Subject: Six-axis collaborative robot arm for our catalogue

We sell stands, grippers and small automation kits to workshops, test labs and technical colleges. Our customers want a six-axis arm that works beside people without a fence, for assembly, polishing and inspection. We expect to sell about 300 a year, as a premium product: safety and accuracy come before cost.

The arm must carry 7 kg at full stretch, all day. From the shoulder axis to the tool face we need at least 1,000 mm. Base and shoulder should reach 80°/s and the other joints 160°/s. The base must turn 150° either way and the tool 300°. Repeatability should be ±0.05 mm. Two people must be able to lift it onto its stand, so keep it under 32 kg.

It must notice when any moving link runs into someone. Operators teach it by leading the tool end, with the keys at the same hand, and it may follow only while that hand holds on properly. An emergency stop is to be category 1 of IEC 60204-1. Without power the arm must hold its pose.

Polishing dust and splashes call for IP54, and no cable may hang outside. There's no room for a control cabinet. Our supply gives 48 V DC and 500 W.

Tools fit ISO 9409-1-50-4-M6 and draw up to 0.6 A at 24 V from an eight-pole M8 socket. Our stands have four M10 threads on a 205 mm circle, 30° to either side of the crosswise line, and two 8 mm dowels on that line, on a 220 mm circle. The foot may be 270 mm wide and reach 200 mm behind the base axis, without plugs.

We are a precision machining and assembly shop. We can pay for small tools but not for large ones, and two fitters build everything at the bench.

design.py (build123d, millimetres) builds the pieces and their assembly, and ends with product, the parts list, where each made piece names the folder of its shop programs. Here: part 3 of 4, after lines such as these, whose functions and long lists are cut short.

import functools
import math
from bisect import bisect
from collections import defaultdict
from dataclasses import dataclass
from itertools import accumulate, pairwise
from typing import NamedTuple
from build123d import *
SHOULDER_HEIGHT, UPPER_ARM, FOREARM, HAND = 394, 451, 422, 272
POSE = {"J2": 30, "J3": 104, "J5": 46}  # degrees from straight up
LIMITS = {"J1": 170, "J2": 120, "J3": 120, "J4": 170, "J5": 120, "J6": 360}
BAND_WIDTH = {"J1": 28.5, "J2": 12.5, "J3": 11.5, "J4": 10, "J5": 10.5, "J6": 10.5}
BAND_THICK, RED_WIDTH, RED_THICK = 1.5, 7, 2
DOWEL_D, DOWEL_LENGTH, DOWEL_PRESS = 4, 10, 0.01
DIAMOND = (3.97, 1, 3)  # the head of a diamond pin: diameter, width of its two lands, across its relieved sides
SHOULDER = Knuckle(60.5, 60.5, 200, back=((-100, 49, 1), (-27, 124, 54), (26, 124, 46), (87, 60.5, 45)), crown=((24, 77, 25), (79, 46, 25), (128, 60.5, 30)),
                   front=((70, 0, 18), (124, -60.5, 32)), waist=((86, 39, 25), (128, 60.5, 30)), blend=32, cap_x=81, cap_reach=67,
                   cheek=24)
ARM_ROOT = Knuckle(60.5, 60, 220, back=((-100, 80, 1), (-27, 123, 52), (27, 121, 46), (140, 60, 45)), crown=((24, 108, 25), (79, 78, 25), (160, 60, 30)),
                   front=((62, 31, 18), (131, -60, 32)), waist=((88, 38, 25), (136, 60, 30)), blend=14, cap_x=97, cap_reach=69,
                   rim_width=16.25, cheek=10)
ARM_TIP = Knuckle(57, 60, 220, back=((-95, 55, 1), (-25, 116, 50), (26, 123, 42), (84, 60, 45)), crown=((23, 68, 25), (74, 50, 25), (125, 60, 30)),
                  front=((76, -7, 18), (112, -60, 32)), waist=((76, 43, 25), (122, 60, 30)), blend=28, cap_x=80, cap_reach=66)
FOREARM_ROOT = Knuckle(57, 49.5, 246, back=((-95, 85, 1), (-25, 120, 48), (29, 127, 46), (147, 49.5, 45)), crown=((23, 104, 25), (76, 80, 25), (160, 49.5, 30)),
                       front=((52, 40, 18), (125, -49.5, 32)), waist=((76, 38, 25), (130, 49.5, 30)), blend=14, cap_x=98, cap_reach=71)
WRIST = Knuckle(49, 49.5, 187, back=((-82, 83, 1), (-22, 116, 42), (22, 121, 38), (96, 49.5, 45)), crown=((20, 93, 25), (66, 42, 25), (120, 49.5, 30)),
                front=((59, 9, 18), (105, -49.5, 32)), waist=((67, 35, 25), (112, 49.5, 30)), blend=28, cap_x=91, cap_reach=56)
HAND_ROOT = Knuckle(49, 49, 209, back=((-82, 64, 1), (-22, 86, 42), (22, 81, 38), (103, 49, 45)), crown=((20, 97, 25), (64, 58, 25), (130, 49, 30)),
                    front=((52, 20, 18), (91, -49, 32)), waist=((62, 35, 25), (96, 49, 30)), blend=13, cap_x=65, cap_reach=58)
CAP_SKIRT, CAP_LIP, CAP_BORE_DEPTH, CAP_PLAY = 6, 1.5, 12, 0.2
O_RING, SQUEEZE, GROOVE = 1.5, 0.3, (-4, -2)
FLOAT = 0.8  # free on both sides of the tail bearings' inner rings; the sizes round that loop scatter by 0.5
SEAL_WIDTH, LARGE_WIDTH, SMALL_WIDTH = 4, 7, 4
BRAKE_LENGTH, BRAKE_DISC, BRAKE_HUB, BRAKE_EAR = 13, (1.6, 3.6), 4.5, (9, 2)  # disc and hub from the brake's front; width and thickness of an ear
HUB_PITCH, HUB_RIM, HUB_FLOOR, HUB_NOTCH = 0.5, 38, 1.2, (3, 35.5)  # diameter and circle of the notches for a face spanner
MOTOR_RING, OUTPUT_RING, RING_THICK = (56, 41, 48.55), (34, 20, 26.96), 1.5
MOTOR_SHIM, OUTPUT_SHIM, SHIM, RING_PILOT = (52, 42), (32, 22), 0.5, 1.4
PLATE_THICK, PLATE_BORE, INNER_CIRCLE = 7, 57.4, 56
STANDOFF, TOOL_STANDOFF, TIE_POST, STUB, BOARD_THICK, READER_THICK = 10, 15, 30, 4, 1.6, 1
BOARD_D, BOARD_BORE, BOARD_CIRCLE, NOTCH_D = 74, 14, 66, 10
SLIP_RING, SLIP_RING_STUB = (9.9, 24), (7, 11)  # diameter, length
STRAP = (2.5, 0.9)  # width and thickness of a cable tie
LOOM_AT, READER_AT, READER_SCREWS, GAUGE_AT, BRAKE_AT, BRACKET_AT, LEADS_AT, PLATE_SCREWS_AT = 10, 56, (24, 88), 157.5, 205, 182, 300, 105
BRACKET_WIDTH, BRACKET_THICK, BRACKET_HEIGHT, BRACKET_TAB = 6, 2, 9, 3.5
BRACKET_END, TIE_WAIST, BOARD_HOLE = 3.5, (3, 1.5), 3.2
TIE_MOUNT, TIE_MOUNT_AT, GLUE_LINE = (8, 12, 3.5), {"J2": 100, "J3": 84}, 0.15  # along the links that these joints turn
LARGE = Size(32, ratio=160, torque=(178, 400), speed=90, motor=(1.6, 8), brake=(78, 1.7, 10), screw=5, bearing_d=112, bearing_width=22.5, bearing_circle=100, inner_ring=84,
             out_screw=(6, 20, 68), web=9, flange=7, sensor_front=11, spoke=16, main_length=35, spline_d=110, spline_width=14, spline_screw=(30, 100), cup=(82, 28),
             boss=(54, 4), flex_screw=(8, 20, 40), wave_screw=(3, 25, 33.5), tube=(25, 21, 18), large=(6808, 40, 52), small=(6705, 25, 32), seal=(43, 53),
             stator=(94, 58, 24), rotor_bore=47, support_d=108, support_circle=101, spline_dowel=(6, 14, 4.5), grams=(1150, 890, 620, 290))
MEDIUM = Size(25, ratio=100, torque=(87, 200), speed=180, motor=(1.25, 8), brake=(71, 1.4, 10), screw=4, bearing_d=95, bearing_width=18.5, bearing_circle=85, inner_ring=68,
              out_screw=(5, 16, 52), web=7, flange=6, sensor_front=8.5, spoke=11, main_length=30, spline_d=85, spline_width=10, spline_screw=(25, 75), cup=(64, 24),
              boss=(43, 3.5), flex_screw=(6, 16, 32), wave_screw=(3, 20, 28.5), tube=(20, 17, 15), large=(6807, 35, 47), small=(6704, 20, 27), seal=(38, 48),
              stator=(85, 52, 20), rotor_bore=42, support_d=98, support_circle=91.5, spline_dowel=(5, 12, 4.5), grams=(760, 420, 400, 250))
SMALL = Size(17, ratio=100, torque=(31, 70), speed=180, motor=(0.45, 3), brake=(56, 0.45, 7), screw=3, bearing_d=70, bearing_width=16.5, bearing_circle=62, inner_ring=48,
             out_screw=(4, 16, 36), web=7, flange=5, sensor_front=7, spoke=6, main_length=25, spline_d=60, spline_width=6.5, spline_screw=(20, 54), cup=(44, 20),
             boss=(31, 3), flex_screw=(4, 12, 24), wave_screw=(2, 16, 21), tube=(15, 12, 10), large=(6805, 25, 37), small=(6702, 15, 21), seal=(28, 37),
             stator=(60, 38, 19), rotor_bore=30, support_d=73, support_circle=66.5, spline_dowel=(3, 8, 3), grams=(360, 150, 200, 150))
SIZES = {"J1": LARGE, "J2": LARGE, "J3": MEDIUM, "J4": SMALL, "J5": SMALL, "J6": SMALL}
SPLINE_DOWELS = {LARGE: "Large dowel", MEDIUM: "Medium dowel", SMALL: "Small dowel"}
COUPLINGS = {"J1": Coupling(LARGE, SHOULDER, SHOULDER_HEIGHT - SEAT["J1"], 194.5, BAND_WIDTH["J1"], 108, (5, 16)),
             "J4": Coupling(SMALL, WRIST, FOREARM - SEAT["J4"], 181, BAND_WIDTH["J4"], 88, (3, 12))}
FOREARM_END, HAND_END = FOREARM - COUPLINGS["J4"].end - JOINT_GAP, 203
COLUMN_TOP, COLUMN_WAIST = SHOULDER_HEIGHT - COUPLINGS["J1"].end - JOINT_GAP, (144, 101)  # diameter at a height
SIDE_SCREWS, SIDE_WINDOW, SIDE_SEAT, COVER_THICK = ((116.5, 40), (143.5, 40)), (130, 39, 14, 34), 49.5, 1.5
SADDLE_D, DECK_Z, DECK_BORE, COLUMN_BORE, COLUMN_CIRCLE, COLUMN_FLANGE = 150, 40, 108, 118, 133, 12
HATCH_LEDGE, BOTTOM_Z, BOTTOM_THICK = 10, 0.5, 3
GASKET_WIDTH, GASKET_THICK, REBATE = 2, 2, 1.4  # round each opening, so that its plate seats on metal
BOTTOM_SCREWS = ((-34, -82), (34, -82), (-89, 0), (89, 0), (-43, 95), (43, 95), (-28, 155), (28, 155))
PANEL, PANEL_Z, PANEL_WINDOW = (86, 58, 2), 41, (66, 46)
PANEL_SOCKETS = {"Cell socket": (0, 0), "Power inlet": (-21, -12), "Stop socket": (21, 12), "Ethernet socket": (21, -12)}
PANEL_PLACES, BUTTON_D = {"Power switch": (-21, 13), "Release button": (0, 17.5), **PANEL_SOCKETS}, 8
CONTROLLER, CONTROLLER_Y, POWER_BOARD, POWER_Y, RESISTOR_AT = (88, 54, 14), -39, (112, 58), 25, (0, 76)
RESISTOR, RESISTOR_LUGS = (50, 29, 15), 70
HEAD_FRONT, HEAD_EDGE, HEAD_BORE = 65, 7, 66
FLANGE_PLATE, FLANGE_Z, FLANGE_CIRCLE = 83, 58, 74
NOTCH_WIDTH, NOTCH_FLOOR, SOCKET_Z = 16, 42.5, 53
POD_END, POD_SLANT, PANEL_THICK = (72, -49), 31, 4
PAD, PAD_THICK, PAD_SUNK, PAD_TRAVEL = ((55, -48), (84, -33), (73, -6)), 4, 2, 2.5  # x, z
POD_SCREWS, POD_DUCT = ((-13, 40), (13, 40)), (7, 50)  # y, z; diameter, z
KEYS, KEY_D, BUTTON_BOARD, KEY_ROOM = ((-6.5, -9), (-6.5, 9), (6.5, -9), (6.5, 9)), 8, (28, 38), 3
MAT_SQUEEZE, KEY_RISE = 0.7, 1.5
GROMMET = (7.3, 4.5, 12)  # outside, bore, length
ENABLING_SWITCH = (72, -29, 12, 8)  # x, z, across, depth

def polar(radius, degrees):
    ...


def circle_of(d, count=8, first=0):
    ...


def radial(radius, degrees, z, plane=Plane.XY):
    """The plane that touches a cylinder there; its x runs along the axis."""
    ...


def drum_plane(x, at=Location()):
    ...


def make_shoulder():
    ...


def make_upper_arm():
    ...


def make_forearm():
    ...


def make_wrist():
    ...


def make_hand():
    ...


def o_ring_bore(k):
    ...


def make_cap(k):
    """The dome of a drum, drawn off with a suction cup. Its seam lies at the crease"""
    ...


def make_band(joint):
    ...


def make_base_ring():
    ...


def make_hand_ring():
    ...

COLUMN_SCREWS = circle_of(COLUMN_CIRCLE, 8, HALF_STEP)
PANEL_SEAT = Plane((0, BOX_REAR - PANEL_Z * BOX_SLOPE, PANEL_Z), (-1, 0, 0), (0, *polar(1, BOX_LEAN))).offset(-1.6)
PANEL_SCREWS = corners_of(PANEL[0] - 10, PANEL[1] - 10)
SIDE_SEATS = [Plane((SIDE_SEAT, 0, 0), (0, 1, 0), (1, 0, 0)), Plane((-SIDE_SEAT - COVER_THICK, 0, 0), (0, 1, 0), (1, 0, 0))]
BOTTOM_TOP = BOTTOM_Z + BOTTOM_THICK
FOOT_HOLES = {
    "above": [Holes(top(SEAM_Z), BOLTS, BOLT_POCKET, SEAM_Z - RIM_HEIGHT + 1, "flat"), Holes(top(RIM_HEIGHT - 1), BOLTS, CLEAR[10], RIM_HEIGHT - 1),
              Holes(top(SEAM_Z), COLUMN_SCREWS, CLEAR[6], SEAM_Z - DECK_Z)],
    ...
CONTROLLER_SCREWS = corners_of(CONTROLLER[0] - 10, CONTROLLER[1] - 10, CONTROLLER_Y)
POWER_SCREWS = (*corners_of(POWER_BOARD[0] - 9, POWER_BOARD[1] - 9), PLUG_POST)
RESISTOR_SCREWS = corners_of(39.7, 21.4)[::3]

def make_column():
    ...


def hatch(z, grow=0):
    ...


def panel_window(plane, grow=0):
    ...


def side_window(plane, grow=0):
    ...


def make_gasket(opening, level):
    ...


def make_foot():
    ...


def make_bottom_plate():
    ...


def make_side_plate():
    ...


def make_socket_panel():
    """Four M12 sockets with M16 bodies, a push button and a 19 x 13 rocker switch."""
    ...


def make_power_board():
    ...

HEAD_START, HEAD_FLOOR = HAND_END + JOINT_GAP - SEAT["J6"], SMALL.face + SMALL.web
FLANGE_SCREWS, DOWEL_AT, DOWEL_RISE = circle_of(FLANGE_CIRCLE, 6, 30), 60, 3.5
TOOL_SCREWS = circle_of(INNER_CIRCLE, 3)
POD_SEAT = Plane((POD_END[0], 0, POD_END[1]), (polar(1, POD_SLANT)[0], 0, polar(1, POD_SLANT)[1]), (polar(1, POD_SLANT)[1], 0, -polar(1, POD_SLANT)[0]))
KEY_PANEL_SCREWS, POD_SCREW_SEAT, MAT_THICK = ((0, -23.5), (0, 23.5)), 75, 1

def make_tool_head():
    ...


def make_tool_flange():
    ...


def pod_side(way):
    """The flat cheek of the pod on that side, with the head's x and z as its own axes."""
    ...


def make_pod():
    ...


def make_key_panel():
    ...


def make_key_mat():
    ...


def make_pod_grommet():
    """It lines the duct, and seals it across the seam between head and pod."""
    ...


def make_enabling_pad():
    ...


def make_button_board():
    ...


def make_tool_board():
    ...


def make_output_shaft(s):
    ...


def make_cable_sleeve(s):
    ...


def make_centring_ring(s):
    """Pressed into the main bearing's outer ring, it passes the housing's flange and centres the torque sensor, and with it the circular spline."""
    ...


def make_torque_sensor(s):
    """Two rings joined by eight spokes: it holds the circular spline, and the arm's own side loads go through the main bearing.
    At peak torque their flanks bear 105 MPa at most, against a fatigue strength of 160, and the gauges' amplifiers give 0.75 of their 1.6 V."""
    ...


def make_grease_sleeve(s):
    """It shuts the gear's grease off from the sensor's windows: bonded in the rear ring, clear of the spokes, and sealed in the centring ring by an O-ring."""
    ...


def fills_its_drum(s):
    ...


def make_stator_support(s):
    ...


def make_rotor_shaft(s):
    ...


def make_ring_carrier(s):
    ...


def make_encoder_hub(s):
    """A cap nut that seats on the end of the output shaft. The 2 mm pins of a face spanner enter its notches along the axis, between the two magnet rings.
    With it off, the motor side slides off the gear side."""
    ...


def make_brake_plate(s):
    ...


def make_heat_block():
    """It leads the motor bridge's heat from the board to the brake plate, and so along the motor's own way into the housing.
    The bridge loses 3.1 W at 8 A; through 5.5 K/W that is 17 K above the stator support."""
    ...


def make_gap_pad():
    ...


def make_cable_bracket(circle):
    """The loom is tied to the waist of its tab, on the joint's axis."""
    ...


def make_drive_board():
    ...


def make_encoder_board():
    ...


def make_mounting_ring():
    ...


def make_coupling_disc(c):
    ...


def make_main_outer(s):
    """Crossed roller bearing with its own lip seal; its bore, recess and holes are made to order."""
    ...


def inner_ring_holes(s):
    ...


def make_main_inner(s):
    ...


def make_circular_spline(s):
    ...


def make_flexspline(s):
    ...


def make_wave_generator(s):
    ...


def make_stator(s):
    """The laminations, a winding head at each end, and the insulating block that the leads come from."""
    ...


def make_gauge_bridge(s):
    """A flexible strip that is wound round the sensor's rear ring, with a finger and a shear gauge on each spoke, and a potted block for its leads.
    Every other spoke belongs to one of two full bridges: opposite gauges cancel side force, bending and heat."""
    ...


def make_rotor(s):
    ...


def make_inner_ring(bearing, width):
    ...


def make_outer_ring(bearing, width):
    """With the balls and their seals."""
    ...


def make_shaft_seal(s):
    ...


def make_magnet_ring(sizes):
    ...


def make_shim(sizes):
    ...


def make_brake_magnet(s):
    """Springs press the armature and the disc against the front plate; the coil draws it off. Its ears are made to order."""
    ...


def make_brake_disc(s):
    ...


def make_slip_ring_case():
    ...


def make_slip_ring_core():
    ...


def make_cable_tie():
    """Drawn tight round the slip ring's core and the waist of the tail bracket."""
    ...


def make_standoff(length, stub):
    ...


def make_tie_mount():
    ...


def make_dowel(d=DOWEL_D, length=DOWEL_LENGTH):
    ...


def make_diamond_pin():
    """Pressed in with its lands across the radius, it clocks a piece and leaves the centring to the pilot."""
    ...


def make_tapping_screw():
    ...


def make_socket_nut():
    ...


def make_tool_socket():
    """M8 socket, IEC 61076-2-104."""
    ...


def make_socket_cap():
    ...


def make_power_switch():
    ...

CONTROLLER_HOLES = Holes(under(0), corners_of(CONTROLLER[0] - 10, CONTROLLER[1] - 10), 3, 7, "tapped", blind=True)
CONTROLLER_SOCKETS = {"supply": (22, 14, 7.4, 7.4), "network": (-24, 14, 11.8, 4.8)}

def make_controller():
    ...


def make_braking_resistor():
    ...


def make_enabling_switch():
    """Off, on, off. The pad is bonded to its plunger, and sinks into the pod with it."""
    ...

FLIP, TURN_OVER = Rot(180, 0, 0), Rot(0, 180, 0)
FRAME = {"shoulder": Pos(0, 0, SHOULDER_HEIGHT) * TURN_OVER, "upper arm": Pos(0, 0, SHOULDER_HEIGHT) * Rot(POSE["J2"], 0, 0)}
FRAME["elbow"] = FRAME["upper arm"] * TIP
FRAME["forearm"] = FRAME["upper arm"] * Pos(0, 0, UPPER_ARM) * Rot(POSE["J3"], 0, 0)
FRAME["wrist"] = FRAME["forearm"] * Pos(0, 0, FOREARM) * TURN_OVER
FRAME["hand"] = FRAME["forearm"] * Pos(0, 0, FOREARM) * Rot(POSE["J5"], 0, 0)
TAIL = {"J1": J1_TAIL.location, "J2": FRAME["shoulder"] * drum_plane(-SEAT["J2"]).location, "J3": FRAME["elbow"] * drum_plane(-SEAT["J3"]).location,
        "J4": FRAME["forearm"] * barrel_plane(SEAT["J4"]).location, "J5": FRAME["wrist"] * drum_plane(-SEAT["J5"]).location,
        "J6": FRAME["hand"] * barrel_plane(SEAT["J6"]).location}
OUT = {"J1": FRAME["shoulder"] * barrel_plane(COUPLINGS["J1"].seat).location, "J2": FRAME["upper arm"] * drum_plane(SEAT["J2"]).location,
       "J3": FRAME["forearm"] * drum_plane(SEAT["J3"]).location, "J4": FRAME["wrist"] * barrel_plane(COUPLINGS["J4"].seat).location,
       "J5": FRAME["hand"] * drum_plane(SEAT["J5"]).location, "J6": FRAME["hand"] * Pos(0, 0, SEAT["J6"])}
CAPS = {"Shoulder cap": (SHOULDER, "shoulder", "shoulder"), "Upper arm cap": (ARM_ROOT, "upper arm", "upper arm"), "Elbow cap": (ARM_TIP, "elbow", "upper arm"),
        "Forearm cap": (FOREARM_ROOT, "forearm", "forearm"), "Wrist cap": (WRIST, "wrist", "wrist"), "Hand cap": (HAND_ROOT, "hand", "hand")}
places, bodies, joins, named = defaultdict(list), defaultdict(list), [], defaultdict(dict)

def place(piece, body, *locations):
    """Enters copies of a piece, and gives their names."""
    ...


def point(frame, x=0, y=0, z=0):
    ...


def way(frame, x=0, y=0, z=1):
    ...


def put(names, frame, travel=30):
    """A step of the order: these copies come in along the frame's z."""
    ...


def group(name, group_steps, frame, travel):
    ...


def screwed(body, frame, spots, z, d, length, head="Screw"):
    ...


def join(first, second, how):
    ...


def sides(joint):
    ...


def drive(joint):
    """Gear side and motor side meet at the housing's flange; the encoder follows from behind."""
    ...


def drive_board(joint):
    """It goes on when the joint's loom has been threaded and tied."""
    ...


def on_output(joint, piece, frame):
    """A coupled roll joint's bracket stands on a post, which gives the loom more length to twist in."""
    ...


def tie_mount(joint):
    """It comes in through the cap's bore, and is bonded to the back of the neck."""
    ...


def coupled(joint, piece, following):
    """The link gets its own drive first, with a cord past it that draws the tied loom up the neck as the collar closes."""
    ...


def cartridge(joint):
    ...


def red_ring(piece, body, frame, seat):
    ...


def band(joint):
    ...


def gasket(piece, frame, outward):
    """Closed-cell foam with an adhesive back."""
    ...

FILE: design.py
def foot():
    floor = Location()
    mount = named["base"]["tie mount"] = place("Tie mount", "base", Pos(*polar(COLUMN_CIRCLE / 2, 135), DECK_Z - GLUE_LINE) * FLIP)
    join(mount, ["Foot-1"], "glue")
    order = [put(place("Foot", "base", floor), FLIP, 60), screwed("base", FLIP, COLUMN_SCREWS, -DECK_Z - 1, 6, 16), put(mount, FLIP, 45)]
    face = PANEL_SEAT.offset(PANEL[2]).location
    panel = [{"put": place("Socket panel", "base", PANEL_SEAT.location)}]
    for name, at in PANEL_SOCKETS.items():
        panel += [put(place(name, "base", face * Pos(*at)), face), put(place("Socket nut", "base", PANEL_SEAT.location * Pos(*at) * FLIP), face * FLIP)]
    panel += [put(place(name, "base", face * Pos(*PANEL_PLACES[name])), face) for name in ("Power switch", "Release button")]
    join(["Power switch-1", "Release button-1"], ["Socket panel-1"], "snap")
    order += [gasket("Panel gasket", PANEL_SEAT.offset(-REBATE).location, face), *group("socket panel", panel, face, 30),
              screwed("base", face, PANEL_SCREWS, 0, 3, 8, "Button screw")]
    deck, board = Pos(0, 0, BOTTOM_TOP), Pos(0, POWER_Y, BOTTOM_TOP + 6)
    tray = [{"put": place("Bottom plate", "base", Pos(0, 0, BOTTOM_Z))}, put(place("Controller", "base", deck * Pos(0, CONTROLLER_Y)), floor),
            screwed("base", FLIP, [(x, -y) for x, y in CONTROLLER_SCREWS], -BOTTOM_Z, 3, 8, "Sunk screw"),
            put(place("Braking resistor", "base", deck * Pos(*RESISTOR_AT)), floor), screwed("base", deck * Pos(*RESISTOR_AT), RESISTOR_SCREWS, 2, 3, 5),
            put(place("Short standoff", "base", *(deck * Pos(x, y + POWER_Y) for x, y in POWER_SCREWS)), floor), put(place("Power board", "base", board), floor),
            screwed("base", board, POWER_SCREWS, BOARD_THICK, 3, 6)]
    order += [gasket("Bottom gasket", deck * Pos(0, 0, REBATE - GASKET_THICK), FLIP), *group("electronics", tray, FLIP, 40),
              screwed("base", FLIP, [(x, -y) for x, y in BOTTOM_SCREWS], -BOTTOM_Z, 3, 8, "Sunk screw")]
    for seat, side, z in zip(SIDE_SEATS, ("right", "left"), (-REBATE, COVER_THICK + REBATE - GASKET_THICK)):
        holes = FOOT_HOLES[side][0]
        order += [gasket("Side gasket", seat.offset(z).location, holes.plane.location), put(place("Side plate", "base", seat.location), holes.plane.location),
                  screwed("base", holes.plane.location, holes.spots, COVER_THICK, 3, 6, "Button screw")]
    return order

def tool_head():
    out, body = OUT["J6"], "tool head"
    order = [*on_output("J6", "Tool head", out), band("J6")]
    socket, seat, beside = out * radial(NOTCH_FLOOR, 180, SOCKET_Z).location, out * POD_SEAT.location, out * Plane.YZ.location
    pod = [{"put": place("Pod", body, out)}]
    for side in (-1, 1):
        cheek = out * pod_side(side).location * Pos(0, 0, side * PAD_SUNK)
        outward = cheek * Pos(*ENABLING_SWITCH[:2]) * (FLIP if side > 0 else Location())
        switch, pad = place("Enabling switch", body, outward), place("Enabling pad", body, cheek * Pos(0, 0, -PAD_THICK * (side > 0)))
        join(switch, ["Pod-1"], "glue")
        join(pad, switch, "glue")
        pod += [put(switch, outward), put(pad, outward)]
    mat = seat * Pos(0, 0, -MAT_THICK - KEY_ROOM)
    pod += [put(place("Button board", body, mat * Pos(0, 0, -BOARD_THICK)), seat), put(place("Key mat", body, mat * Pos(0, 0, -MAT_SQUEEZE)), seat),
            put(place("Key panel", body, out), seat), put(place("Tapping screw", body, *(seat * Pos(x, y, PANEL_THICK - 2) for x, y in KEY_PANEL_SCREWS)), seat)]
    dowel = place("Dowel", body, out * Pos(*polar(FLANGE_CIRCLE / 2, DOWEL_AT), FLANGE_Z + DOWEL_RISE - DOWEL_LENGTH))
    grommet = place("Pod grommet", body, beside * Pos(0, POD_DUCT[1], HAND_ROOT.barrel + 5 - GROMMET[2]))
    join(["Pod-1", "Tool head-1"], grommet, "press")
    pod.insert(1, put(grommet, beside * FLIP))
    return [*order, put(place("Long standoff", body, *(out * Pos(x, y, HEAD_FLOOR) for x, y in TOOL_SCREWS)), out, 50),
            put(place("Tool board", body, out * Pos(0, 0, HEAD_FLOOR + TOOL_STANDOFF)), out), screwed(body, out, TOOL_SCREWS, HEAD_FLOOR + TOOL_STANDOFF + BOARD_THICK, 3, 6),
            put(place("Tool socket", body, socket), socket), put(place("Socket cap", body, socket * Pos(0, 0, 6)), socket),
            *group("pod", pod, beside, 30), screwed(body, beside, POD_SCREWS, POD_SCREW_SEAT, 4, 35), put(dowel, out),
            put(place("Tool flange", body, out), out), screwed(body, out, FLANGE_SCREWS, HEAD_FRONT, 3, 12, "Sunk screw")]


def covers():
    order = []
    for piece, (k, frame, body) in CAPS.items():
        seat = FRAME[frame] * drum_plane(k.cap_x).location
        cap, seal = place(piece, body, FRAME[frame]), place(f"O-ring {o_ring_bore(k):g}", body, seat * Pos(0, 0, -CAP_SKIRT / 2))
        join(cap, seal, "press")
        order += [{"put": seal, "in_place": "threaded"}, put(cap, seat)]  # the O-ring is folded into its groove
    return order


ORDER = [{"put": place("Column", "base", Location())}, red_ring("Base ring", "base", Pos(0, 0, COLUMN_TOP - RED_WIDTH), "Column-1"), *drive("J1"),
         *coupled("J1", "Shoulder", "J2"), band("J1"), *drive_board("J1"), *foot(),
         band("J2"), *on_output("J2", "Upper arm", FRAME["upper arm"]), tie_mount("J2"), *drive("J3"), *drive_board("J2"),
         band("J3"), *on_output("J3", "Forearm", FRAME["forearm"]), tie_mount("J3"), *cartridge("J4"), *drive_board("J3"),
         *coupled("J4", "Wrist", "J5"), band("J4"),
         band("J5"), *on_output("J5", "Hand", FRAME["hand"]), red_ring("Hand ring", "hand", FRAME["hand"] * Pos(0, 0, HAND_END - RED_WIDTH), "Hand-1"),
         *cartridge("J6"), *drive_board("J5"), *tool_head(), *covers()]


# ================================================================ wiring
LOOM = ("+48V", "+48V", "+48V_LOGIC", "+48V_BRAKE", "ENABLE1", "CANH", "GND", "GND", "PE", "+48V_GATE", "ENABLE2", "CANL")
BUS_PAIR, TOOL_LOOM = ("CANH", "CANL"), ("+48V_TOOL", "GND", "ENABLE1", "CANH", "CANL", "ENABLE2", "PE")
PHASES, BRAKE, SPI = ("U", "V", "W"), ("COIL", "BRAKE"), ("CS", "SCK", "MISO", "MOSI")
ENCODER = ("+5V", "GND", *(f"{line}{channel}" for channel in (1, 2) for line in SPI))
MOTOR, GAUGE = (*PHASES, "WINDING_NTC", "GND"), ("+3V3_DRIVE", "SIG1+", "SIG1-", "+3V3_MONITOR", "SIG2+", "SIG2-", "SENSOR_NTC", "GND")
POD_LOOM = ("+3V3", "KEY1", "KEY2", "KEY3", "KEY4", "ENABLE1", "ENABLE2", "GND", "+24V")
ENABLING = (("FEED1", "LINK1", "FEED2", "LINK2"), ("LINK1", "ENABLE1", "LINK2", "ENABLE2"))  # each channel runs through both switches
TOOL_SOCKET = ("+24V", "GND", "OUT1", "OUT2", "IN1", "IN2", "IN3", "IN4")
STOP = ("TEST1", "STOP1", "TEST2", "STOP2", "STOP1", "GUARD1", "STOP2", "GUARD2")  # two contacts of the stop button, then two of a guard
CELL = ("+24V", "GND", "START", "IN1", "IN2", "OUT1", "RUNNING1", "RUNNING2")
RELEASE = ("BRAKE_FEED", "+48V_BRAKE", "+24V", "LAMP")
INLET, INLET_POLES = ("LIVE", "LIVE", "GND", "GND", "PE"), (1, 4, 2, 3, 5)  # on the board, and in the L-coded socket
ROCKER, COMPUTER, CHOPPER = ("LOGIC_FEED", "+48V_LOGIC"), ("+48V_LOGIC", "GND", "CANH", "CANL"), ("+48V", "DUMP")
# Where the plugs stand on their boards
DRIVE_PLUGS = {"J1": (13.5, 2), "J2": (-13.5, 2), "J3": (13.5, -17.5), "J4": (-23, -8), "J5": (-23, 3.5), "J6": (9.5, 20.5), "J7": (0, 13)}
POWER_PLUGS = {"J1": (33, 21), "J2": (-20, 24), "J3": (0, -20), "J4": (26, -21), "J5": (47, 8), "J6": (-1.5, 24), "J7": (13, 24), "J8": (36.5, 11)}
TOOL_PLUGS, BUTTON_PLUGS, READER_PLUG = {"J1": (0, -15), "J2": (13, 0), "J3": (-12, 0)}, {"J1": (6, 0), "J2": (-3.5, -6), "J3": (-3.5, 6)}, 20
COLOURS = {"GND": "black", "PE": "green-yellow", "+48V_LOGIC": "orange", "+48V_BRAKE": "brown", "+48V_GATE": "grey", "CANH": "white", "CANL": "blue"}
SPARE_COLOURS = ("red", "brown", "yellow", "green", "violet", "grey", "white", "blue")


def plug(board, ref, **more):
    return {"board": board, "ref": ref, **more}


def leads(copy, frame, x, y, z, pitch, by="lead"):
    """Wires that leave a bought unit along the frame's z, in a row along its y."""
    return {"on": copy, "by": by, "at": point(frame, x, y, z), "out": way(frame), "row": way(frame, 0, 1, 0), "pitch": pitch}


def bunched(copy, frame, x, y, z, circle, count):
    """Leads that leave on a circle."""
    return leads(copy, frame, x, y, z, 0) | {"pins": {str(pin): point(frame, x + u, y + v, z) for pin, (u, v) in enumerate(circle_of(circle, count), 1)}}


def wire(net, pin, start, end, size, amps):
    return [net, start, end, f"{size} {COLOURS.get(net, 'red' if net[0] == '+' else SPARE_COLOURS[(pin - 1) % len(SPARE_COLOURS)])}", amps]


def straight(name, after, start, end, nets, size, amps, *through, holds=None, **run):
    """A harness from pin to pin; size and amps are the same for all wires, or listed by pin. The bus is a twisted pair."""
    sizes, currents = (value if isinstance(value, list) else [value] * len(nets) for value in (size, amps))
    pair = [[net, str(pin), str(pin), COLOURS[net], currents[pin - 1]] for pin, net in enumerate(nets, 1) if net in BUS_PAIR]
    return {"name": name, "after": after, "ends": {"a": start, "b": end}, "holds": holds or {}, "runs": [{"via": ["a", *through, "b"], **run}],
            "wires": [wire(net, pin, f"a.{pin}", f"b.{pin}", sizes[pin - 1], currents[pin - 1]) for pin, net in enumerate(nets, 1) if net not in BUS_PAIR],
            "cables": [{"kind": "2x0.08 twisted pair robot cable, 120 ohm", "d": 1.5, "from": "a", "to": "b", "cores": pair}] * bool(pair)}


# Free lengths: motor, brake, gauges, encoder
LEAD_LENGTHS = {LARGE: (77, 52, 130, 38), MEDIUM: (75, 50, 115, 38), SMALL: (75, 42, 105, 38)}


def joint_leads(joint):
    s, tail, c = SIZES[joint], TAIL[joint], named[joint]
    board, after, over, duct = c["board"][0], c["last"][0], s.board_z + BOARD_THICK, s.support_circle / 2
    motor, brake, gauge, reader = (tail * Rot(0, 0, angle) for angle in (LEADS_AT, BRAKE_AT, GAUGE_AT, READER_AT))
    lengths, lug, notch = LEAD_LENGTHS[s], s.stator[0] / 2 + 3.3, BOARD_D / 2 - 4
    size, contact = ("AWG18 PTFE", 8.5) if s.motor[1] > 5 else ("AWG20 PTFE", 5)  # amps of a Micro-Fit contact on that wire
    return [straight(f"{joint} motor", after, bunched(c["stator"][0], motor, lug, 0, s.stator_end - 0.5, 2.8, len(MOTOR)), plug(board, "J3", amps=contact), MOTOR,
                     [size] * 3 + ["AWG28 PTFE"] * 2, [s.motor[1]] * 3 + [0.01] * 2,
                     lengths[0], point(motor, lug + 0.5, 0, s.deck_z), point(motor, (lug + notch) / 2, 0, over + 6), point(motor, 28, 2, over + 24)),
            straight(f"{joint} brake", after, leads(c["brake"][0], brake, duct, 0, s.plate_z, 1.2), plug(board, "J4"), BRAKE, "AWG26 PTFE", 0.2,
                     lengths[1], point(brake, duct, 0, s.deck_z), point(brake, notch, 0, over + 7), point(brake, 29.5, -2, over + 13)),
            straight(f"{joint} torque", after, bunched(c["gauges"][0], gauge, duct, 0, s.spokes_z + 4.5, 1.8, len(GAUGE)), plug(board, "J5", fitted_in_place=True), GAUGE,
                     "AWG30 PTFE", 0.01, lengths[2], point(gauge, duct, 0, s.support_z), point(gauge, duct, 0, s.deck_z), point(gauge, (duct + 2 * notch) / 3, 0, over + 4),
                     point(gauge, 29.5, 2, over + 12), cover="twisted"),
            straight(f"{joint} encoders", after, plug(c["reader"][0], "J1", after=c["reader"][0]), plug(board, "J6"), ENCODER, "AWG30 PTFE", 0.12,
                     lengths[3], point(reader, notch, 0, over), point(reader, 29, 1, over + 12))]


# The looms twist in the hollow shafts as loose, fine-stranded wires, of which the stiffest bears 1180 degrees a metre. They are tied with
# their joint in the middle of its range: J1 takes 940 degrees a metre, J2 800, J3 910, J4 1120 and J5 990. J6 has a slip ring, so any turn of it is as good as another.
TWIST_SLACK = 0.3  # the outer wires need 0.12 at full twist
# Each loom's way through the link that its joint turns, its free length there, and the amps on each pin of the 48 V pair
LOOM_WAYS = {"J1": (((8, 0, 110), (42, 4, 88)), 66, 4), "J2": (((40, 0, 165), (-12, 0, 310), (-40, 4, 366)), 299, 3), "J3": (((45, 0, 88),), 86, 2),
             "J4": (((5, 0, 112), (38, 4, 78)), 74, 1.5), "J5": (((66, 0, 14), (52, 0, 46), (25, 0, 70)), 135, 1)}
# The two long looms are tied in the neck too: their way there, and its free length
NECK_WAY, NECK_LENGTHS = (88, 0, 20), {"J2": 112, "J3": 96}


def tie(copy, at=(0.5, 0, BRACKET_HEIGHT - TIE_WAIST[0]), toward=(0, 0, 1), after=None):
    piece, number = copy.split("-")
    frame = places[piece][int(number) - 1]
    return {"tie": copy, "at": point(frame, *at), "along": way(frame, *toward), "after": after or copy}


def loom_wires(amps):
    return LOOM, [f"AWG{size} PTFE" for size in (20, 20, 24, 26, 26, 26, 20, 20, 20, 26, 26, 26)], [amps, amps, 0.7, 0.6, 0.01, 0.05, amps, amps, 0, 0.1, 0.01, 0.05]


def loom(joint, following):
    """From a joint's board through its hollow shaft, where it twists between two ties, to the next board.
    At a bending joint it is threaded from the next link toward the base, and gets its housing at this end. J4 and J6 go into their barrels with it plugged in and trailing.
    At J1 and J4 it is laid in its own drive, and both ties are made while the coupling disc lies open. As the link comes on, a draw cord takes its contacts up the neck."""
    s, tail, c, n, there = SIZES[joint], TAIL[joint], named[joint], SIZES[following], TAIL[following]
    over, outward = s.board_z + BOARD_THICK, joint in COUPLINGS
    threaded = c["out bracket screw" if joint == "J1" else "standoffs"][0]
    holds = {role: tie(c[role][0], after=None if joint == "J4" else threaded) for role in ("tail bracket", "out bracket")}
    shaft = ["tail bracket", round(math.dist(*(hold["at"] for hold in holds.values())) + TWIST_SLACK, 1), "out bracket"]
    (corners, length, amps), link = LOOM_WAYS[joint], FRAME[sides(joint)[1]]
    through, runs = [point(link, *corner) for corner in corners], [["a", 52, point(tail, -7, 1, over + 27), *shaft]]
    if following in POSE:
        gap = there * Rot(0, 0, LOOM_AT)
        radius = n.support_d / 2 - 6 if fills_its_drum(n) else BOARD_D / 2 + 4
        holds["braid end"] = {"at": through.pop(), "along": way(there, -0.8, 0, 0.6)}
        runs.append(["braid end", 112, point(gap, radius, 0, n.deck_z), point(gap, 41, 0, n.board_z + 6), point(there, 27, 3, n.board_z + 27), "b"])
    held = ["out bracket"]
    if joint in NECK_LENGTHS:
        holds["neck"] = tie(c["tie mount"][0], (0, 0, TIE_MOUNT[2] + 3.2), (0, 1, 0), threaded)
        held += [NECK_LENGTHS[joint], point(link, *NECK_WAY), "neck"]
    runs.append({"via": [*held, length, *through, "braid end" if following in POSE else "b"], "cover": "braid"})
    start = plug(c["board"][0], "J2", fitted_in_place=True, after=c["last"][0], keyed="like pins on both plugs")
    end = plug(named[following]["board"][0], "J1", fitted_in_place=outward, after=named[following]["last"][0])
    return straight(f"{joint} loom", threaded, start, end, *loom_wires(amps), holds=holds) | {"runs": runs}


def tool_looms():
    """The slip ring's leads: from its core to the J6 drive board, and from its case along the hollow shaft to the tool board."""
    s, tail, c = SMALL, TAIL["J6"], named["J6"]
    wires, case_end = (TOOL_LOOM, "AWG28 PTFE", [0.5, 0.5, 0.01, 0.05, 0.05, 0.01, 0]), s.sleeve_end - SLIP_RING[1]
    core = bunched(c["slip core"][0], tail, 0, 0, s.sleeve_end + SLIP_RING_STUB[1], 2, len(TOOL_LOOM))
    case = bunched(c["slip case"][0], tail * FLIP, 0, 0, -case_end, 2, len(TOOL_LOOM))
    return [straight("Slip ring", c["tail bracket"][0], core, plug(c["board"][0], "J7", after=c["last"][0]), *wires,
                     36, point(tail, 0, 6.5, s.board_z + BOARD_THICK + 15)),
            straight("Tool loom", c["slip case"][0], case, plug("Tool board-1", "J1", fitted_in_place=True, after="Tool board-1"), *wires,
                     round(case_end + HEAD_FLOOR + BRACKET_HEIGHT - TIE_WAIST[0] + 1), "out bracket", 40, point(OUT["J6"], 0, -7.5, FLANGE_Z - 2.5),
                     holds={"out bracket": tie(c["out bracket"][0])})]


def base_wiring():
    board, face, floor = "Power board-1", PANEL_SEAT.offset(PANEL[2]).location, Location()
    behind = {name: face * Pos(*at) * FLIP * Rot(0, 0, 90) for name, at in PANEL_PLACES.items()}
    sockets = {name: leads(f"{name}-1", behind[name], 0, 0, 10, 2.5 if name == "Power inlet" else 1.2) for name in PANEL_SOCKETS}
    spades = {name: leads("Power switch-1", face * Pos(*PANEL_PLACES["Power switch"]) * FLIP, x, 0, 11, 0, "spade 4.8") for name, x in (("on", 3.5), ("off", -3.5))}
    computer = {name: leads("Controller-1", Pos(x, y + CONTROLLER_Y) * Rot(0, 0, -90), 0, 0, BOTTOM_TOP + CONTROLLER[2], pitch, by)
                for (name, (x, y, _, _)), pitch, by in zip(CONTROLLER_SOCKETS.items(), (3, 1.25), ("Micro-Fit 2x2", "JST GH 8"))}
    lugs = {name: leads("Braking resistor-1", floor, RESISTOR_AT[0] + side * (RESISTOR_LUGS / 2 - 2), RESISTOR_AT[1], BOTTOM_TOP + 8, 0, "solder") for name, side in (("r1", -1), ("r2", 1))}
    return [{"name": "Inlet", "after": "@socket panel", "ends": {"inlet": sockets["Power inlet"], "board": plug(board, "J1")},
             "runs": [["inlet", 135, [22, 95, 27], [24, 54, 35], "board"]],
             "wires": [wire(net, 1, f"inlet.{pole}", f"board.{pin}", "AWG16 PTFE", 5.2 * (net != "PE")) for pin, (net, pole) in enumerate(zip(INLET, INLET_POLES), 1)]},
            {"name": "Rocker", "after": "@socket panel", "ends": {**spades, "board": plug(board, "J8")},
             "runs": [[name, 118, [30, 88, 34], [39, 54, 36], "board"] for name in spades],
             "wires": [wire(net, pin, f"{name}.1", f"board.{pin}", "AWG22 PTFE", 1.3) for pin, (net, name) in enumerate(zip(ROCKER, spades), 1)]},
            straight("Stop", "@socket panel", sockets["Stop socket"], plug(board, "J2"), STOP, "AWG26 PTFE", 0.01, 130, [-20, 88, 33], [-20, 56, 31]),
            straight("Cell", "@socket panel", sockets["Cell socket"], plug(board, "J6"), CELL, "AWG26 PTFE", [0.5, 0.5, *[0.1] * 6], 120, [-4, 88, 31], [-2, 56, 29]),
            straight("Brake release", "@socket panel", leads("Release button-1", behind["Release button"], 0, 0, 12, 1.2), plug(board, "J7"), RELEASE, "AWG26 PTFE",
                     [0.2, 0.2, 0.01, 0.01], 130, [6, 88, 34], [11, 56, 31]),
            {"name": "Network", "after": "@socket panel", "ends": {"a": sockets["Ethernet socket"], "b": computer["network"]},
             "holds": {"deck": tie(named["base"]["tie mount"][0], (0, 0, TIE_MOUNT[2] + 2), (0, 1, 0), "@socket panel")},
             "runs": [["a", 112, [-27, 100, 25], "deck", 105, [-40, 10, 34], [-28, -10, 48], "b"]], "cables": [{"kind": "Cat6", "d": 3.6, "from": "a", "to": "b"}]},
            straight("Controller", board, plug(board, "J4"), computer["supply"], COMPUTER, "AWG22 PTFE", [0.3, 0.3, 0.05, 0.05], 50, [24, -10, 40]),
            {"name": "Chopper", "after": board, "ends": {"board": plug(board, "J5"), **lugs},
             "runs": [["board", 128, [42, 58, 22], [-20, 61, 20], "r1"], ["board", 66, [48, 48, 33], [36, 70, 22], "r2"]],
             "wires": [wire(net, pin, f"board.{pin}", f"r{pin}.1", "AWG18 PTFE", 3.6) for pin, net in enumerate(CHOPPER, 1)]},
            straight("Base loom", "Foot-1", plug(named["J1"]["board"][0], "J1"), plug(board, "J3"), *loom_wires(4.2), 100, [-14, 26, 47], [-26, 12, 44], [-12, 0, 41])]


def head_wiring():
    out, board = OUT["J6"], "Button board-1"
    socket = leads("Tool socket-1", places["Tool socket"][0] * FLIP, 0, 0, 6, 0.75)
    switches = [straight(f"Enabling switch {n}", f"Enabling switch-{n}", leads(f"Enabling switch-{n}", at * FLIP, 0, 0, ENABLING_SWITCH[3], 1),
                         plug(board, f"J{n + 1}", keyed="either switch may take either plug"), nets, "AWG30 PTFE", 0.01, 55, point(at, z=-17), point(out, 68, 0, -8))
                for n, (at, nets) in enumerate(zip(places["Enabling switch"], ENABLING), 1)]
    return [*switches, straight("Tool socket", "Tool socket-1", socket, plug("Tool board-1", "J3", fitted_in_place=True, keyed="by the length of its wires"), TOOL_SOCKET, "AWG28 PTFE",
                                [0.7, 0.7, 0.1, 0.1, *[0.01] * 4], 31, point(out, -18, 0, FLANGE_Z - 2.5)),
            straight("Pod", "Enabling switch-2", plug(board, "J1"), plug("Tool board-1", "J2", fitted_in_place=True, after="@pod"), POD_LOOM, "AWG30 PTFE", 0.01,
                     145, *(point(out, x, 0, z) for x, z in ((65, -10), (65, 36), (52, POD_DUCT[1]), (33, POD_DUCT[1]), (19, FLANGE_Z - 2.5))))]


# Rails, from the M12 inlet, whose 10.4 A (500 W) take two contacts a pole, through the power board's 15 A fuse
#   48 V motors, 8.4 A: the controller holds them together to 400 W. The chopper takes up to 750 W at 54 V; J2 at its peak and J3 at its rating return 630 W, some 100 J a stop
#   48 V gates, 0.1 A, and behind a diode 48 V brakes, 0.6 A, 1.5 A fuse: rails that the motors can't feed. The first is the only supply of the gate drivers
#   48 V logic, 1.3 A, 2 A fuse and rocker switch, ahead of the stop: controller, and along the looms to all boards, which make their 5 V and 3.3 V from it. Without it all other rails are off
#   24 V, 0.5 A on the power board for the stop channels and the cell socket; 0.7 A on the tool board, behind a 1 A fuse on the J6 drive board, for the M8 socket
# Stop, category 1 of IEC 60204-1: each of two channels runs through the stop button and a guard (stop socket), and holds one of two switches in a row ahead of each stopped rail.
#   When one opens, the drives halt the arm under power (J2, loaded and going down at full speed, in 0.2 s), hold it, and close their brakes.
#   Without any program, each channel's own timer cuts the brakes' rail after 0.4 s, and gates and motors after 0.6 s, so the brakes hold before the torque goes.
#   A safety processor in each channel pulses it to find cross faults, reads every switch back, keeps the stop until START (cell socket), and stops too
#   if its channel of a joint reports too much force or speed or falls silent, if the chopper stays on or, in hand guiding, if its enabling line is off.
# Release button: it feeds the brakes' rail alone, and the drive of the joint chosen at the pod lets go while it is held. Its lamp shows ready, running and fault.
# In each joint, on its drive board, whose second processor can cut the gate drivers and the brake by itself
#   motor (8 A, peaks of 18; size 17: 3 and 7) and its thermistor: three-phase bridge, J3; brake: high-side and low-side switch and a 30 V clamp, J4;
#   a gauge bridge for each processor, and their thermistor: two amplifiers, J5; an encoder for each processor: two SPI ports, J6
# The pod's keys go through the button board to the tool board, and its two enabling lines on along the looms to the safety processors. There is no fan.
def harnesses():
    joints = list(SIZES)
    return [*base_wiring(), *(harness for joint in joints for harness in joint_leads(joint)), *map(loom, joints, joints[1:]), *tool_looms(), *head_wiring()]


# ================================================================ parts list
SILVER, DARK, CASTING, BAR, STRONG, SHEET = "#c6c7c9 paint", "#38393b rubber", "aluminium A356", "aluminium 6061-T6", "aluminium 7075-T6", "aluminium 5052-H32"


def made(name, material, finish, **more):
    return {name: {"folder": name.lower().replace(" ", "_"), "material": material, "finish": finish, **more}}


def bought(name, what, material, grams, finish=None, **more):
    return {name: {"bought": what, "material": material, "finish": finish or material, "grams": round(grams, 1), **more}}


def thread(male, d, pitch, start, end):
    return {"male": male, "d": d, "pitch": pitch, "from": [0, 0, start], "to": [0, 0, end]}


def threads_of(*sets):
    return [{"male": False, "d": h.d, "pitch": h.pitch, "from": point(h.plane.location, x, y), "to": point(h.plane.location, x, y, -h.depth)} for h in sets for x, y in h.spots]


def joint_pieces(s):
    n, (bearing, gear, motor, brake) = s.name, s.grams
    main = f"crossed roller bearing {s.tube[0]} x {s.bearing_d} x {s.bearing_width} with mounting holes and lip seal"
    reducer = f"strain wave reducer set, cup type, size {n}, {s.ratio}:1, large bore"
    kit = f"frameless brushless motor {s.stator[0]} x {s.stator[2]}, 48 V, {s.motor[0]} N m at {s.motor[1]} A and {s.speed * s.ratio // 6} rpm, with 10k thermistor"
    holding = f"spring-applied hollow shaft brake {s.brake[0]} x {BRAKE_LENGTH}, {s.brake[1]} N m, for emergency stops, 48 V {s.brake[2]} W to open, held at half voltage"
    pieces = {
        **made(f"Output shaft {n}", "alloy steel 42CrMo4", "steel", threads=[thread(True, s.tube[0], HUB_PITCH, s.tube_end, s.hub_z - FLOAT)]),
        **made(f"Encoder hub {n}", BAR, "aluminium", threads=[thread(False, s.tube[0], HUB_PITCH, s.hub_z, s.tube_end)]),
        **made(f"Torque sensor {n}", STRONG, "aluminium"), **made(f"Stator support {n}", BAR, "aluminium"), **made(f"Cable sleeve {n}", "PA6", "white plastic"),
        **made(f"Rotor shaft {n}", "alloy steel 42CrMo4", "steel"), **made(f"Ring carrier {n}", BAR, "aluminium"), **made(f"Grease sleeve {n}", BAR, "aluminium"),
        **made(f"Brake plate {n}", BAR, "aluminium"), **made(f"Centring ring {n}", "alloy steel 42CrMo4", "steel"),
        **bought(f"Main bearing outer {n}", main, "steel", 0.45 * bearing), **bought(f"Main bearing inner {n}", main, "steel", 0.55 * bearing, threads=threads_of(*inner_ring_holes(s))),
        **bought(f"Circular spline {n}", reducer, "steel", 0.48 * gear), **bought(f"Flexspline {n}", reducer, "steel", 0.14 * gear),
        **bought(f"Wave generator {n}", reducer, "steel", 0.38 * gear),
        **bought(SPLINE_DOWELS[s], "hardened dowel pin ISO 8734, {} x {}".format(*s.spline_dowel), "steel", 0.006 * s.spline_dowel[0] ** 2 * s.spline_dowel[1]),
        **bought(f"Stator {n}", kit, "steel", 0.78 * motor, "copper"), **bought(f"Rotor {n}", kit, "steel", 0.22 * motor, "blackened steel"),
        **bought(f"Shaft seal {n}", f"radial shaft seal {s.seal[0]} x {s.seal[1]} x {SEAL_WIDTH}", "rubber NBR", 3, "black rubber"),
        **bought(f"Brake magnet {n}", holding, "steel", 0.94 * brake), **bought(f"Brake disc {n}", holding, "phenolic laminate", 0.06 * brake, "black plastic"),
        **bought(f"Gauge bridge {n}", "strain gauge strip on 0.25 foil, two full shear bridges of 1 kOhm and a 10k thermistor, with leads", "polyimide", 1, "#c88a2a plastic",
                 flexible=True)}
    for piece, (number, bore, outside), width in (("Rotor bearing", s.large, LARGE_WIDTH), ("Tail bearing", s.small, SMALL_WIDTH)):
        for side, share in (("inner", 0.4), ("outer", 0.6)):
            pieces |= bought(f"{piece} {side} {n}", f"ball bearing {number}-2RS, {bore} x {outside} x {width}", "steel", share * 0.0043 * (outside**2 - bore**2) * width)
    return pieces


def all_pieces():
    pieces = {}
    for name in ("Foot", "Column", "Shoulder", "Upper arm", "Forearm", "Wrist", "Hand"):
        pieces |= made(name, CASTING, SILVER)
    for name in CAPS:
        pieces |= made(name, "PC-ABS", SILVER)
    for joint in BAND_WIDTH:
        pieces |= made(f"{joint} band", "rubber NBR", DARK)
    for name in ("Bottom gasket", "Panel gasket", "Side gasket"):
        pieces |= made(name, "foam", "black rubber")
    for name in ("Drive board", "Encoder board", "Power board", "Tool board", "Button board"):
        pieces |= made(name, "FR4", "green")
    for s in (LARGE, MEDIUM, SMALL):
        pieces |= joint_pieces(s)
    slip = "capsule slip ring 10 x 24, 7 gold rings, 60 V 1.5 A, with leads"
    pieces |= {
        **made("Tool head", BAR, SILVER), **made("Tool flange", STRONG, "aluminium"), **made("Mounting ring", BAR, "aluminium"),
        **made("Coupling disc 32", STRONG, "aluminium"), **made("Coupling disc 17", STRONG, "aluminium"),
        **made("Base ring", BAR, "#a8232a paint"), **made("Hand ring", BAR, "#a8232a paint"),
        **made("Bottom plate", SHEET, "aluminium"), **made("Side plate", SHEET, SILVER), **made("Socket panel", SHEET, SILVER),
        **made("Pod", "PA12", SILVER), **made("Key panel", "PA12", "#38393b paint"), **made("Key mat", "silicone", "grey rubber"), **made("Enabling pad", "rubber NBR", DARK),
        **made("Pod grommet", "silicone", "grey rubber"), **made("Tail bracket", "stainless steel 304", "black paint"), **made("Cable bracket", "stainless steel 304", "black paint"),
        # The fine poles' field dies within 2 mm, so neither ring reaches the other's reader. The output is read to 17 bits
        **bought("Motor magnet ring", "axial nonius magnet ring 41 x 56 on steel, 64 and 63 pole pairs, poles of 1.28", "steel", 10, "black plastic"),
        **bought("Output magnet ring", "axial nonius magnet ring 20 x 34 on steel, 32 and 31 pole pairs, poles of 1.5", "steel", 5, "black plastic"),
        **bought("Motor shim", "shim ring DIN 988, 42 x 52, thickness chosen at assembly", "steel", 2.9),
        **bought("Output shim", "shim ring DIN 988, 22 x 32, thickness chosen at assembly", "steel", 1.7),
        **made("Heat block", "aluminium 6063-T6", "aluminium"), **bought("Gap pad", "insulating thermal pad 18 x 18.5 x 2, 5 W/mK, self-adhesive", "silicone", 2, "grey rubber"),
        **bought("Slip ring case", slip, "aluminium", 3), **bought("Slip ring core", slip, "PA6", 2, "black plastic"),
        **bought("Cable tie", f"cable tie {STRAP[0]} x 100", "PA6", 0.1, "black plastic", flexible=True),
        **bought("Tie mount", "cable tie mount 8 x 12, for bonding", "PA6", 0.3, "black plastic"),
        **bought("Short standoff", "hexagon spacer M3 x 6, male and female", "brass", 1, threads=[thread(True, 3, 0.5, 0, -3), thread(False, 3, 0.5, 6, 0.5)]),
        **bought("Controller", "embedded real-time computer in a conduction-cooled case, 18 to 60 V, 12 W, terminated CAN FD and Ethernet", "aluminium", 130, "black paint",
                 threads=threads_of(CONTROLLER_HOLES)),
        **bought("Braking resistor", "aluminium-housed wirewound resistor 3.9 ohm 50 W, pulses of 1000 J", "aluminium", 32, "brass"),
        **bought("Power switch", "sealed snap-in rocker switch 19 x 13, 60 V DC 3 A", "PA6", 5, "black plastic"),
        **bought("Release button", "sealed snap-in push button 8, 60 V DC 1.5 A, with 24 V lamp and leads", "PA6", 3, "black plastic"),
        **bought("Socket nut", "lock nut M16 x 1.5", "brass", 3, "nickel", threads=[thread(False, 16, 1.5, 0, 3)]),
        **bought("Tool socket", "M8 panel socket, 8 poles, 30 V 1.5 A, with leads", "brass", 5, "nickel", threads=[thread(True, 8, 0.5, 0, -6), thread(False, 8, 1, 6, 1)]),
        **bought("Socket cap", "screw cap for an M8 socket", "brass", 2, "nickel", threads=[thread(True, 8, 1, 0, -4)]),
        **bought("Enabling switch", "sealed three-position enabling switch 12 x 12, IEC 60947-5-8, two contacts, on at 0.8 and off again at 1.8 of 2.5 travel, 30 V 0.1 A, with leads",
                 "PA6", 2, "black plastic"),
        **bought("Diamond pin", f"hardened diamond locating pin {DOWEL_D} x {DOWEL_LENGTH}, press-in shank, head {DIAMOND[0]}", "steel", 0.8),
        "Dowel": {"bought": f"ISO2338 {DOWEL_D}x{DOWEL_LENGTH}"}, "Tapping screw": {"bought": "TAPPING 2.2x9.5"}}
    for name, length in (("Board standoff", STANDOFF), ("Long standoff", TOOL_STANDOFF), ("Tie post", TIE_POST)):
        pieces |= bought(name, f"hexagon spacer M3 x {length}, male and female", "brass", length / 6, threads=[thread(True, 3, 0.5, 0, -STUB), thread(False, 3, 0.5, length, length - 7)])
    for name, what in (("Power inlet", "L-coded, 63 V 16 A"), ("Stop socket", "A-coded, 8 poles, 30 V 2 A"), ("Cell socket", "A-coded, 12 poles, 30 V 1.5 A"),
                       ("Ethernet socket", "X-coded, 8 poles")):
        pieces |= bought(name, f"M12 panel socket with leads, {what}", "brass", 18, "nickel", threads=[thread(True, 16, 1.5, 0, -10)])
    standards = {"Screw": "ISO4762 {}", "Sunk screw": "ISO10642 {}", "Button screw": "ISO7380 {}", "O-ring": f"ORING {{}}x{O_RING}"}
    for name in places:
        kind, _, size = name.rpartition(" ")
        if kind in standards:
            pieces[name] = {"bought": standards[kind].format(size)}
    return pieces


def joint_list():
    joints = []
    for name, s in SIZES.items():
        (fixed, moving, rotor), drawn = sides(name), POSE.get(name, 0)
        axis = {"at": point(OUT[name]), "axis": way(OUT[name])}
        joints += [{"name": name, "type": "hinge", "on": fixed, "moves": moving, **axis, "range": [-LIMITS[name] - drawn, LIMITS[name] - drawn]},
                   {"name": rotor, "type": "hinge", "on": fixed, "moves": rotor, **axis}]
    return joints


def reach(radius, height):
    """J2, J3 and J5 that hold the flange level, this far out and this high."""
    rise = height + HAND - SHOULDER_HEIGHT
    elbow = math.acos((radius**2 + rise**2 - UPPER_ARM**2 - FOREARM**2) / (2 * UPPER_ARM * FOREARM))
    shoulder = math.atan2(radius, rise) - math.atan2(FOREARM * math.sin(elbow), UPPER_ARM + FOREARM * math.cos(elbow))
    return {name: round(math.degrees(angle) - POSE[name], 1) for name, angle in (("J2", shoulder), ("J3", elbow), ("J5", math.pi - shoulder - elbow))}


def copies(piece, shape):
    return [location * shape for location in places[piece]]


if __name__ == "__main__":
    assembly = Compound(children=[
        *copies("Foot", make_foot()),  # Foot
        *copies("Column", make_column()),  # Column
        *copies("Shoulder", make_shoulder()),  # Shoulder
        *copies("Upper arm", make_upper_arm()),  # Upper arm
        *copies("Forearm", make_forearm()),  # Forearm
        *copies("Wrist", make_wrist()),  # Wrist
        *copies("Hand", make_hand()),  # Hand
        *copies("Shoulder cap", make_cap(SHOULDER)),  # Shoulder cap
        *copies("Upper arm cap", make_cap(ARM_ROOT)),  # Upper arm cap

        *copies("Elbow cap", make_cap(ARM_TIP)),  # Elbow cap
        *copies("Forearm cap", make_cap(FOREARM_ROOT)),  # Forearm cap
        *copies("Wrist cap", make_cap(WRIST)),  # Wrist cap
        *copies("Hand cap", make_cap(HAND_ROOT)),  # Hand cap
        *copies("J1 band", make_band("J1")),  # J1 band
        *copies("J2 band", make_band("J2")),  # J2 band
        *copies("J3 band", make_band("J3")),  # J3 band
        *copies("J4 band", make_band("J4")),  # J4 band
        *copies("J5 band", make_band("J5")),  # J5 band
        *copies("J6 band", make_band("J6")),  # J6 band
        *copies("Bottom gasket", make_gasket(hatch, 0)),  # Bottom gasket
        *copies("Panel gasket", make_gasket(panel_window, Plane.XY)),  # Panel gasket
        *copies("Side gasket", make_gasket(side_window, Plane.XY)),  # Side gasket
        *copies("Drive board", make_drive_board()),  # Drive board
        *copies("Encoder board", make_encoder_board()),  # Encoder board
        *copies("Power board", make_power_board()),  # Power board
        *copies("Tool board", make_tool_board()),  # Tool board
        *copies("Button board", make_button_board()),  # Button board
        *copies("Output shaft 32", make_output_shaft(LARGE)),  # Output shaft 32
        *copies("Cable sleeve 32", make_cable_sleeve(LARGE)),  # Cable sleeve 32
        *copies("Centring ring 32", make_centring_ring(LARGE)),  # Centring ring 32
        *copies("Torque sensor 32", make_torque_sensor(LARGE)),  # Torque sensor 32
        *copies("Stator support 32", make_stator_support(LARGE)),  # Stator support 32
        *copies("Encoder hub 32", make_encoder_hub(LARGE)),  # Encoder hub 32
        *copies("Rotor shaft 32", make_rotor_shaft(LARGE)),  # Rotor shaft 32
        *copies("Brake plate 32", make_brake_plate(LARGE)),  # Brake plate 32
        *copies("Main bearing outer 32", make_main_outer(LARGE)),  # Main bearing outer 32
        *copies("Main bearing inner 32", make_main_inner(LARGE)),  # Main bearing inner 32
        *copies("Circular spline 32", make_circular_spline(LARGE)),  # Circular spline 32
        *copies("Flexspline 32", make_flexspline(LARGE)),  # Flexspline 32
        *copies("Wave generator 32", make_wave_generator(LARGE)),  # Wave generator 32
        *copies("Stator 32", make_stator(LARGE)),  # Stator 32
        *copies("Rotor 32", make_rotor(LARGE)),  # Rotor 32
        *copies("Shaft seal 32", make_shaft_seal(LARGE)),  # Shaft seal 32
        *copies("Grease sleeve 32", make_grease_sleeve(LARGE)),  # Grease sleeve 32
        *copies("Ring carrier 32", make_ring_carrier(LARGE)),  # Ring carrier 32
        *copies("Brake magnet 32", make_brake_magnet(LARGE)),  # Brake magnet 32
        *copies("Brake disc 32", make_brake_disc(LARGE)),  # Brake disc 32
        *copies("Gauge bridge 32", make_gauge_bridge(LARGE)),  # Gauge bridge 32
        *copies("Rotor bearing inner 32", make_inner_ring(LARGE.large, LARGE_WIDTH)),  # Rotor bearing inner 32
        *copies("Rotor bearing outer 32", make_outer_ring(LARGE.large, LARGE_WIDTH)),  # Rotor bearing outer 32
        *copies("Tail bearing inner 32", make_inner_ring(LARGE.small, SMALL_WIDTH)),  # Tail bearing inner 32
        *copies("Tail bearing outer 32", make_outer_ring(LARGE.small, SMALL_WIDTH)),  # Tail bearing outer 32
        *copies("Output shaft 25", make_output_shaft(MEDIUM)),  # Output shaft 25
        *copies("Cable sleeve 25", make_cable_sleeve(MEDIUM)),  # Cable sleeve 25
        *copies("Centring ring 25", make_centring_ring(MEDIUM)),  # Centring ring 25
        *copies("Torque sensor 25", make_torque_sensor(MEDIUM)),  # Torque sensor 25
        *copies("Stator support 25", make_stator_support(MEDIUM)),  # Stator support 25
        *copies("Encoder hub 25", make_encoder_hub(MEDIUM)),  # Encoder hub 25
        *copies("Rotor shaft 25", make_rotor_shaft(MEDIUM)),  # Rotor shaft 25
        *copies("Brake plate 25", make_brake_plate(MEDIUM)),  # Brake plate 25
        *copies("Main bearing outer 25", make_main_outer(MEDIUM)),  # Main bearing outer 25
        *copies("Main bearing inner 25", make_main_inner(MEDIUM)),  # Main bearing inner 25
        *copies("Circular spline 25", make_circular_spline(MEDIUM)),  # Circular spline 25
        *copies("Flexspline 25", make_flexspline(MEDIUM)),  # Flexspline 25
        *copies("Wave generator 25", make_wave_generator(MEDIUM)),  # Wave generator 25
        *copies("Stator 25", make_stator(MEDIUM)),  # Stator 25
        *copies("Rotor 25", make_rotor(MEDIUM)),  # Rotor 25
        *copies("Shaft seal 25", make_shaft_seal(MEDIUM)),  # Shaft seal 25
        *copies("Grease sleeve 25", make_grease_sleeve(MEDIUM)),  # Grease sleeve 25
        *copies("Ring carrier 25", make_ring_carrier(MEDIUM)),  # Ring carrier 25
        *copies("Brake magnet 25", make_brake_magnet(MEDIUM)),  # Brake magnet 25
        *copies("Brake disc 25", make_brake_disc(MEDIUM)),  # Brake disc 25
        *copies("Gauge bridge 25", make_gauge_bridge(MEDIUM)),  # Gauge bridge 25
        *copies("Rotor bearing inner 25", make_inner_ring(MEDIUM.large, LARGE_WIDTH)),  # Rotor bearing inner 25
        *copies("Rotor bearing outer 25", make_outer_ring(MEDIUM.large, LARGE_WIDTH)),  # Rotor bearing outer 25
        *copies("Tail bearing inner 25", make_inner_ring(MEDIUM.small, SMALL_WIDTH)),  # Tail bearing inner 25
        *copies("Tail bearing outer 25", make_outer_ring(MEDIUM.small, SMALL_WIDTH)),  # Tail bearing outer 25
        *copies("Output shaft 17", make_output_shaft(SMALL)),  # Output shaft 17
        *copies("Cable sleeve 17", make_cable_sleeve(SMALL)),  # Cable sleeve 17
        *copies("Centring ring 17", make_centring_ring(SMALL)),  # Centring ring 17
        *copies("Torque sensor 17", make_torque_sensor(SMALL)),  # Torque sensor 17
        *copies("Stator support 17", make_stator_support(SMALL)),  # Stator support 17
        *copies("Encoder hub 17", make_encoder_hub(SMALL)),  # Encoder hub 17
        *copies("Rotor shaft 17", make_rotor_shaft(SMALL)),  # Rotor shaft 17
        *copies("Brake plate 17", make_brake_plate(SMALL)),  # Brake plate 17
        *copies("Main bearing outer 17", make_main_outer(SMALL)),  # Main bearing outer 17
        *copies("Main bearing inner 17", make_main_inner(SMALL)),  # Main bearing inner 17
        *copies("Circular spline 17", make_circular_spline(SMALL)),  # Circular spline 17
        *copies("Flexspline 17", make_flexspline(SMALL)),  # Flexspline 17
        *copies("Wave generator 17", make_wave_generator(SMALL)),  # Wave generator 17
        *copies("Stator 17", make_stator(SMALL)),  # Stator 17
        *copies("Rotor 17", make_rotor(SMALL)),  # Rotor 17
        *copies("Shaft seal 17", make_shaft_seal(SMALL)),  # Shaft seal 17
        *copies("Grease sleeve 17", make_grease_sleeve(SMALL)),  # Grease sleeve 17
        *copies("Ring carrier 17", make_ring_carrier(SMALL)),  # Ring carrier 17
        *copies("Brake magnet 17", make_brake_magnet(SMALL)),  # Brake magnet 17
        *copies("Brake disc 17", make_brake_disc(SMALL)),  # Brake disc 17
        *copies("Gauge bridge 17", make_gauge_bridge(SMALL)),  # Gauge bridge 17
        *copies("Rotor bearing inner 17", make_inner_ring(SMALL.large, LARGE_WIDTH)),  # Rotor bearing inner 17
        *copies("Rotor bearing outer 17", make_outer_ring(SMALL.large, LARGE_WIDTH)),  # Rotor bearing outer 17
        *copies("Tail bearing inner 17", make_inner_ring(SMALL.small, SMALL_WIDTH)),  # Tail bearing inner 17
        *copies("Tail bearing outer 17", make_outer_ring(SMALL.small, SMALL_WIDTH)),  # Tail bearing outer 17
        *copies("Tool head", make_tool_head()),  # Tool head
        *copies("Tool flange", make_tool_flange()),  # Tool flange
        *copies("Mounting ring", make_mounting_ring()),  # Mounting ring
        *copies("Coupling disc 32", make_coupling_disc(COUPLINGS["J1"])),  # Coupling disc 32
        *copies("Coupling disc 17", make_coupling_disc(COUPLINGS["J4"])),  # Coupling disc 17
        *copies("Base ring", make_base_ring()),  # Base ring
        *copies("Hand ring", make_hand_ring()),  # Hand ring
        *copies("Bottom plate", make_bottom_plate()),  # Bottom plate
        *copies("Side plate", make_side_plate()),  # Side plate
        *copies("Socket panel", make_socket_panel()),  # Socket panel
        *copies("Pod", make_pod()),  # Pod
        *copies("Key panel", make_key_panel()),  # Key panel
        *copies("Key mat", make_key_mat()),  # Key mat
        *copies("Enabling pad", make_enabling_pad()),  # Enabling pad
        *copies("Pod grommet", make_pod_grommet()),  # Pod grommet
        *copies("Cable bracket", make_cable_bracket(INNER_CIRCLE)),  # Cable bracket
        *copies("Tail bracket", make_cable_bracket(BOARD_CIRCLE)),  # Tail bracket
        *copies("Motor magnet ring", make_magnet_ring(MOTOR_RING)),  # Motor magnet ring
        *copies("Output magnet ring", make_magnet_ring(OUTPUT_RING)),  # Output magnet ring
        *copies("Motor shim", make_shim(MOTOR_SHIM)),  # Motor shim
        *copies("Output shim", make_shim(OUTPUT_SHIM)),  # Output shim
        *copies("Heat block", make_heat_block()),  # Heat block
        *copies("Gap pad", make_gap_pad()),  # Gap pad
        *copies("Slip ring case", make_slip_ring_case()),  # Slip ring case
        *copies("Slip ring core", make_slip_ring_core()),  # Slip ring core
        *copies("Cable tie", make_cable_tie()),  # Cable tie
        *copies("Tie mount", make_tie_mount()),  # Tie mount
        *copies("Board standoff", make_standoff(STANDOFF, STUB)),  # Board standoff
        *copies("Long standoff", make_standoff(TOOL_STANDOFF, STUB)),  # Long standoff
        *copies("Tie post", make_standoff(TIE_POST, STUB)),  # Tie post
        *copies("Short standoff", make_standoff(6, BOTTOM_THICK)),  # Short standoff
        *copies("Controller", make_controller()),  # Controller
        *copies("Braking resistor", make_braking_resistor()),  # Braking resistor
        *copies("Power switch", make_power_switch()),  # Power switch
        *copies("Socket nut", make_socket_nut()),  # Socket nut
        *copies("Tool socket", make_tool_socket()),  # Tool socket
        *copies("Socket cap", make_socket_cap()),  # Socket cap
        *copies("Enabling switch", make_enabling_switch()),  # Enabling switch
        *copies("Dowel", make_dowel()),  # Dowel
        *copies("Diamond pin", make_diamond_pin()),  # Diamond pin
        *copies("Large dowel", make_dowel(*LARGE.spline_dowel[:2])),  # Large dowel
        *copies("Medium dowel", make_dowel(*MEDIUM.spline_dowel[:2])),  # Medium dowel
        *copies("Small dowel", make_dowel(*SMALL.spline_dowel[:2])),  # Small dowel
        *copies("Tapping screw", make_tapping_screw()),  # Tapping screw
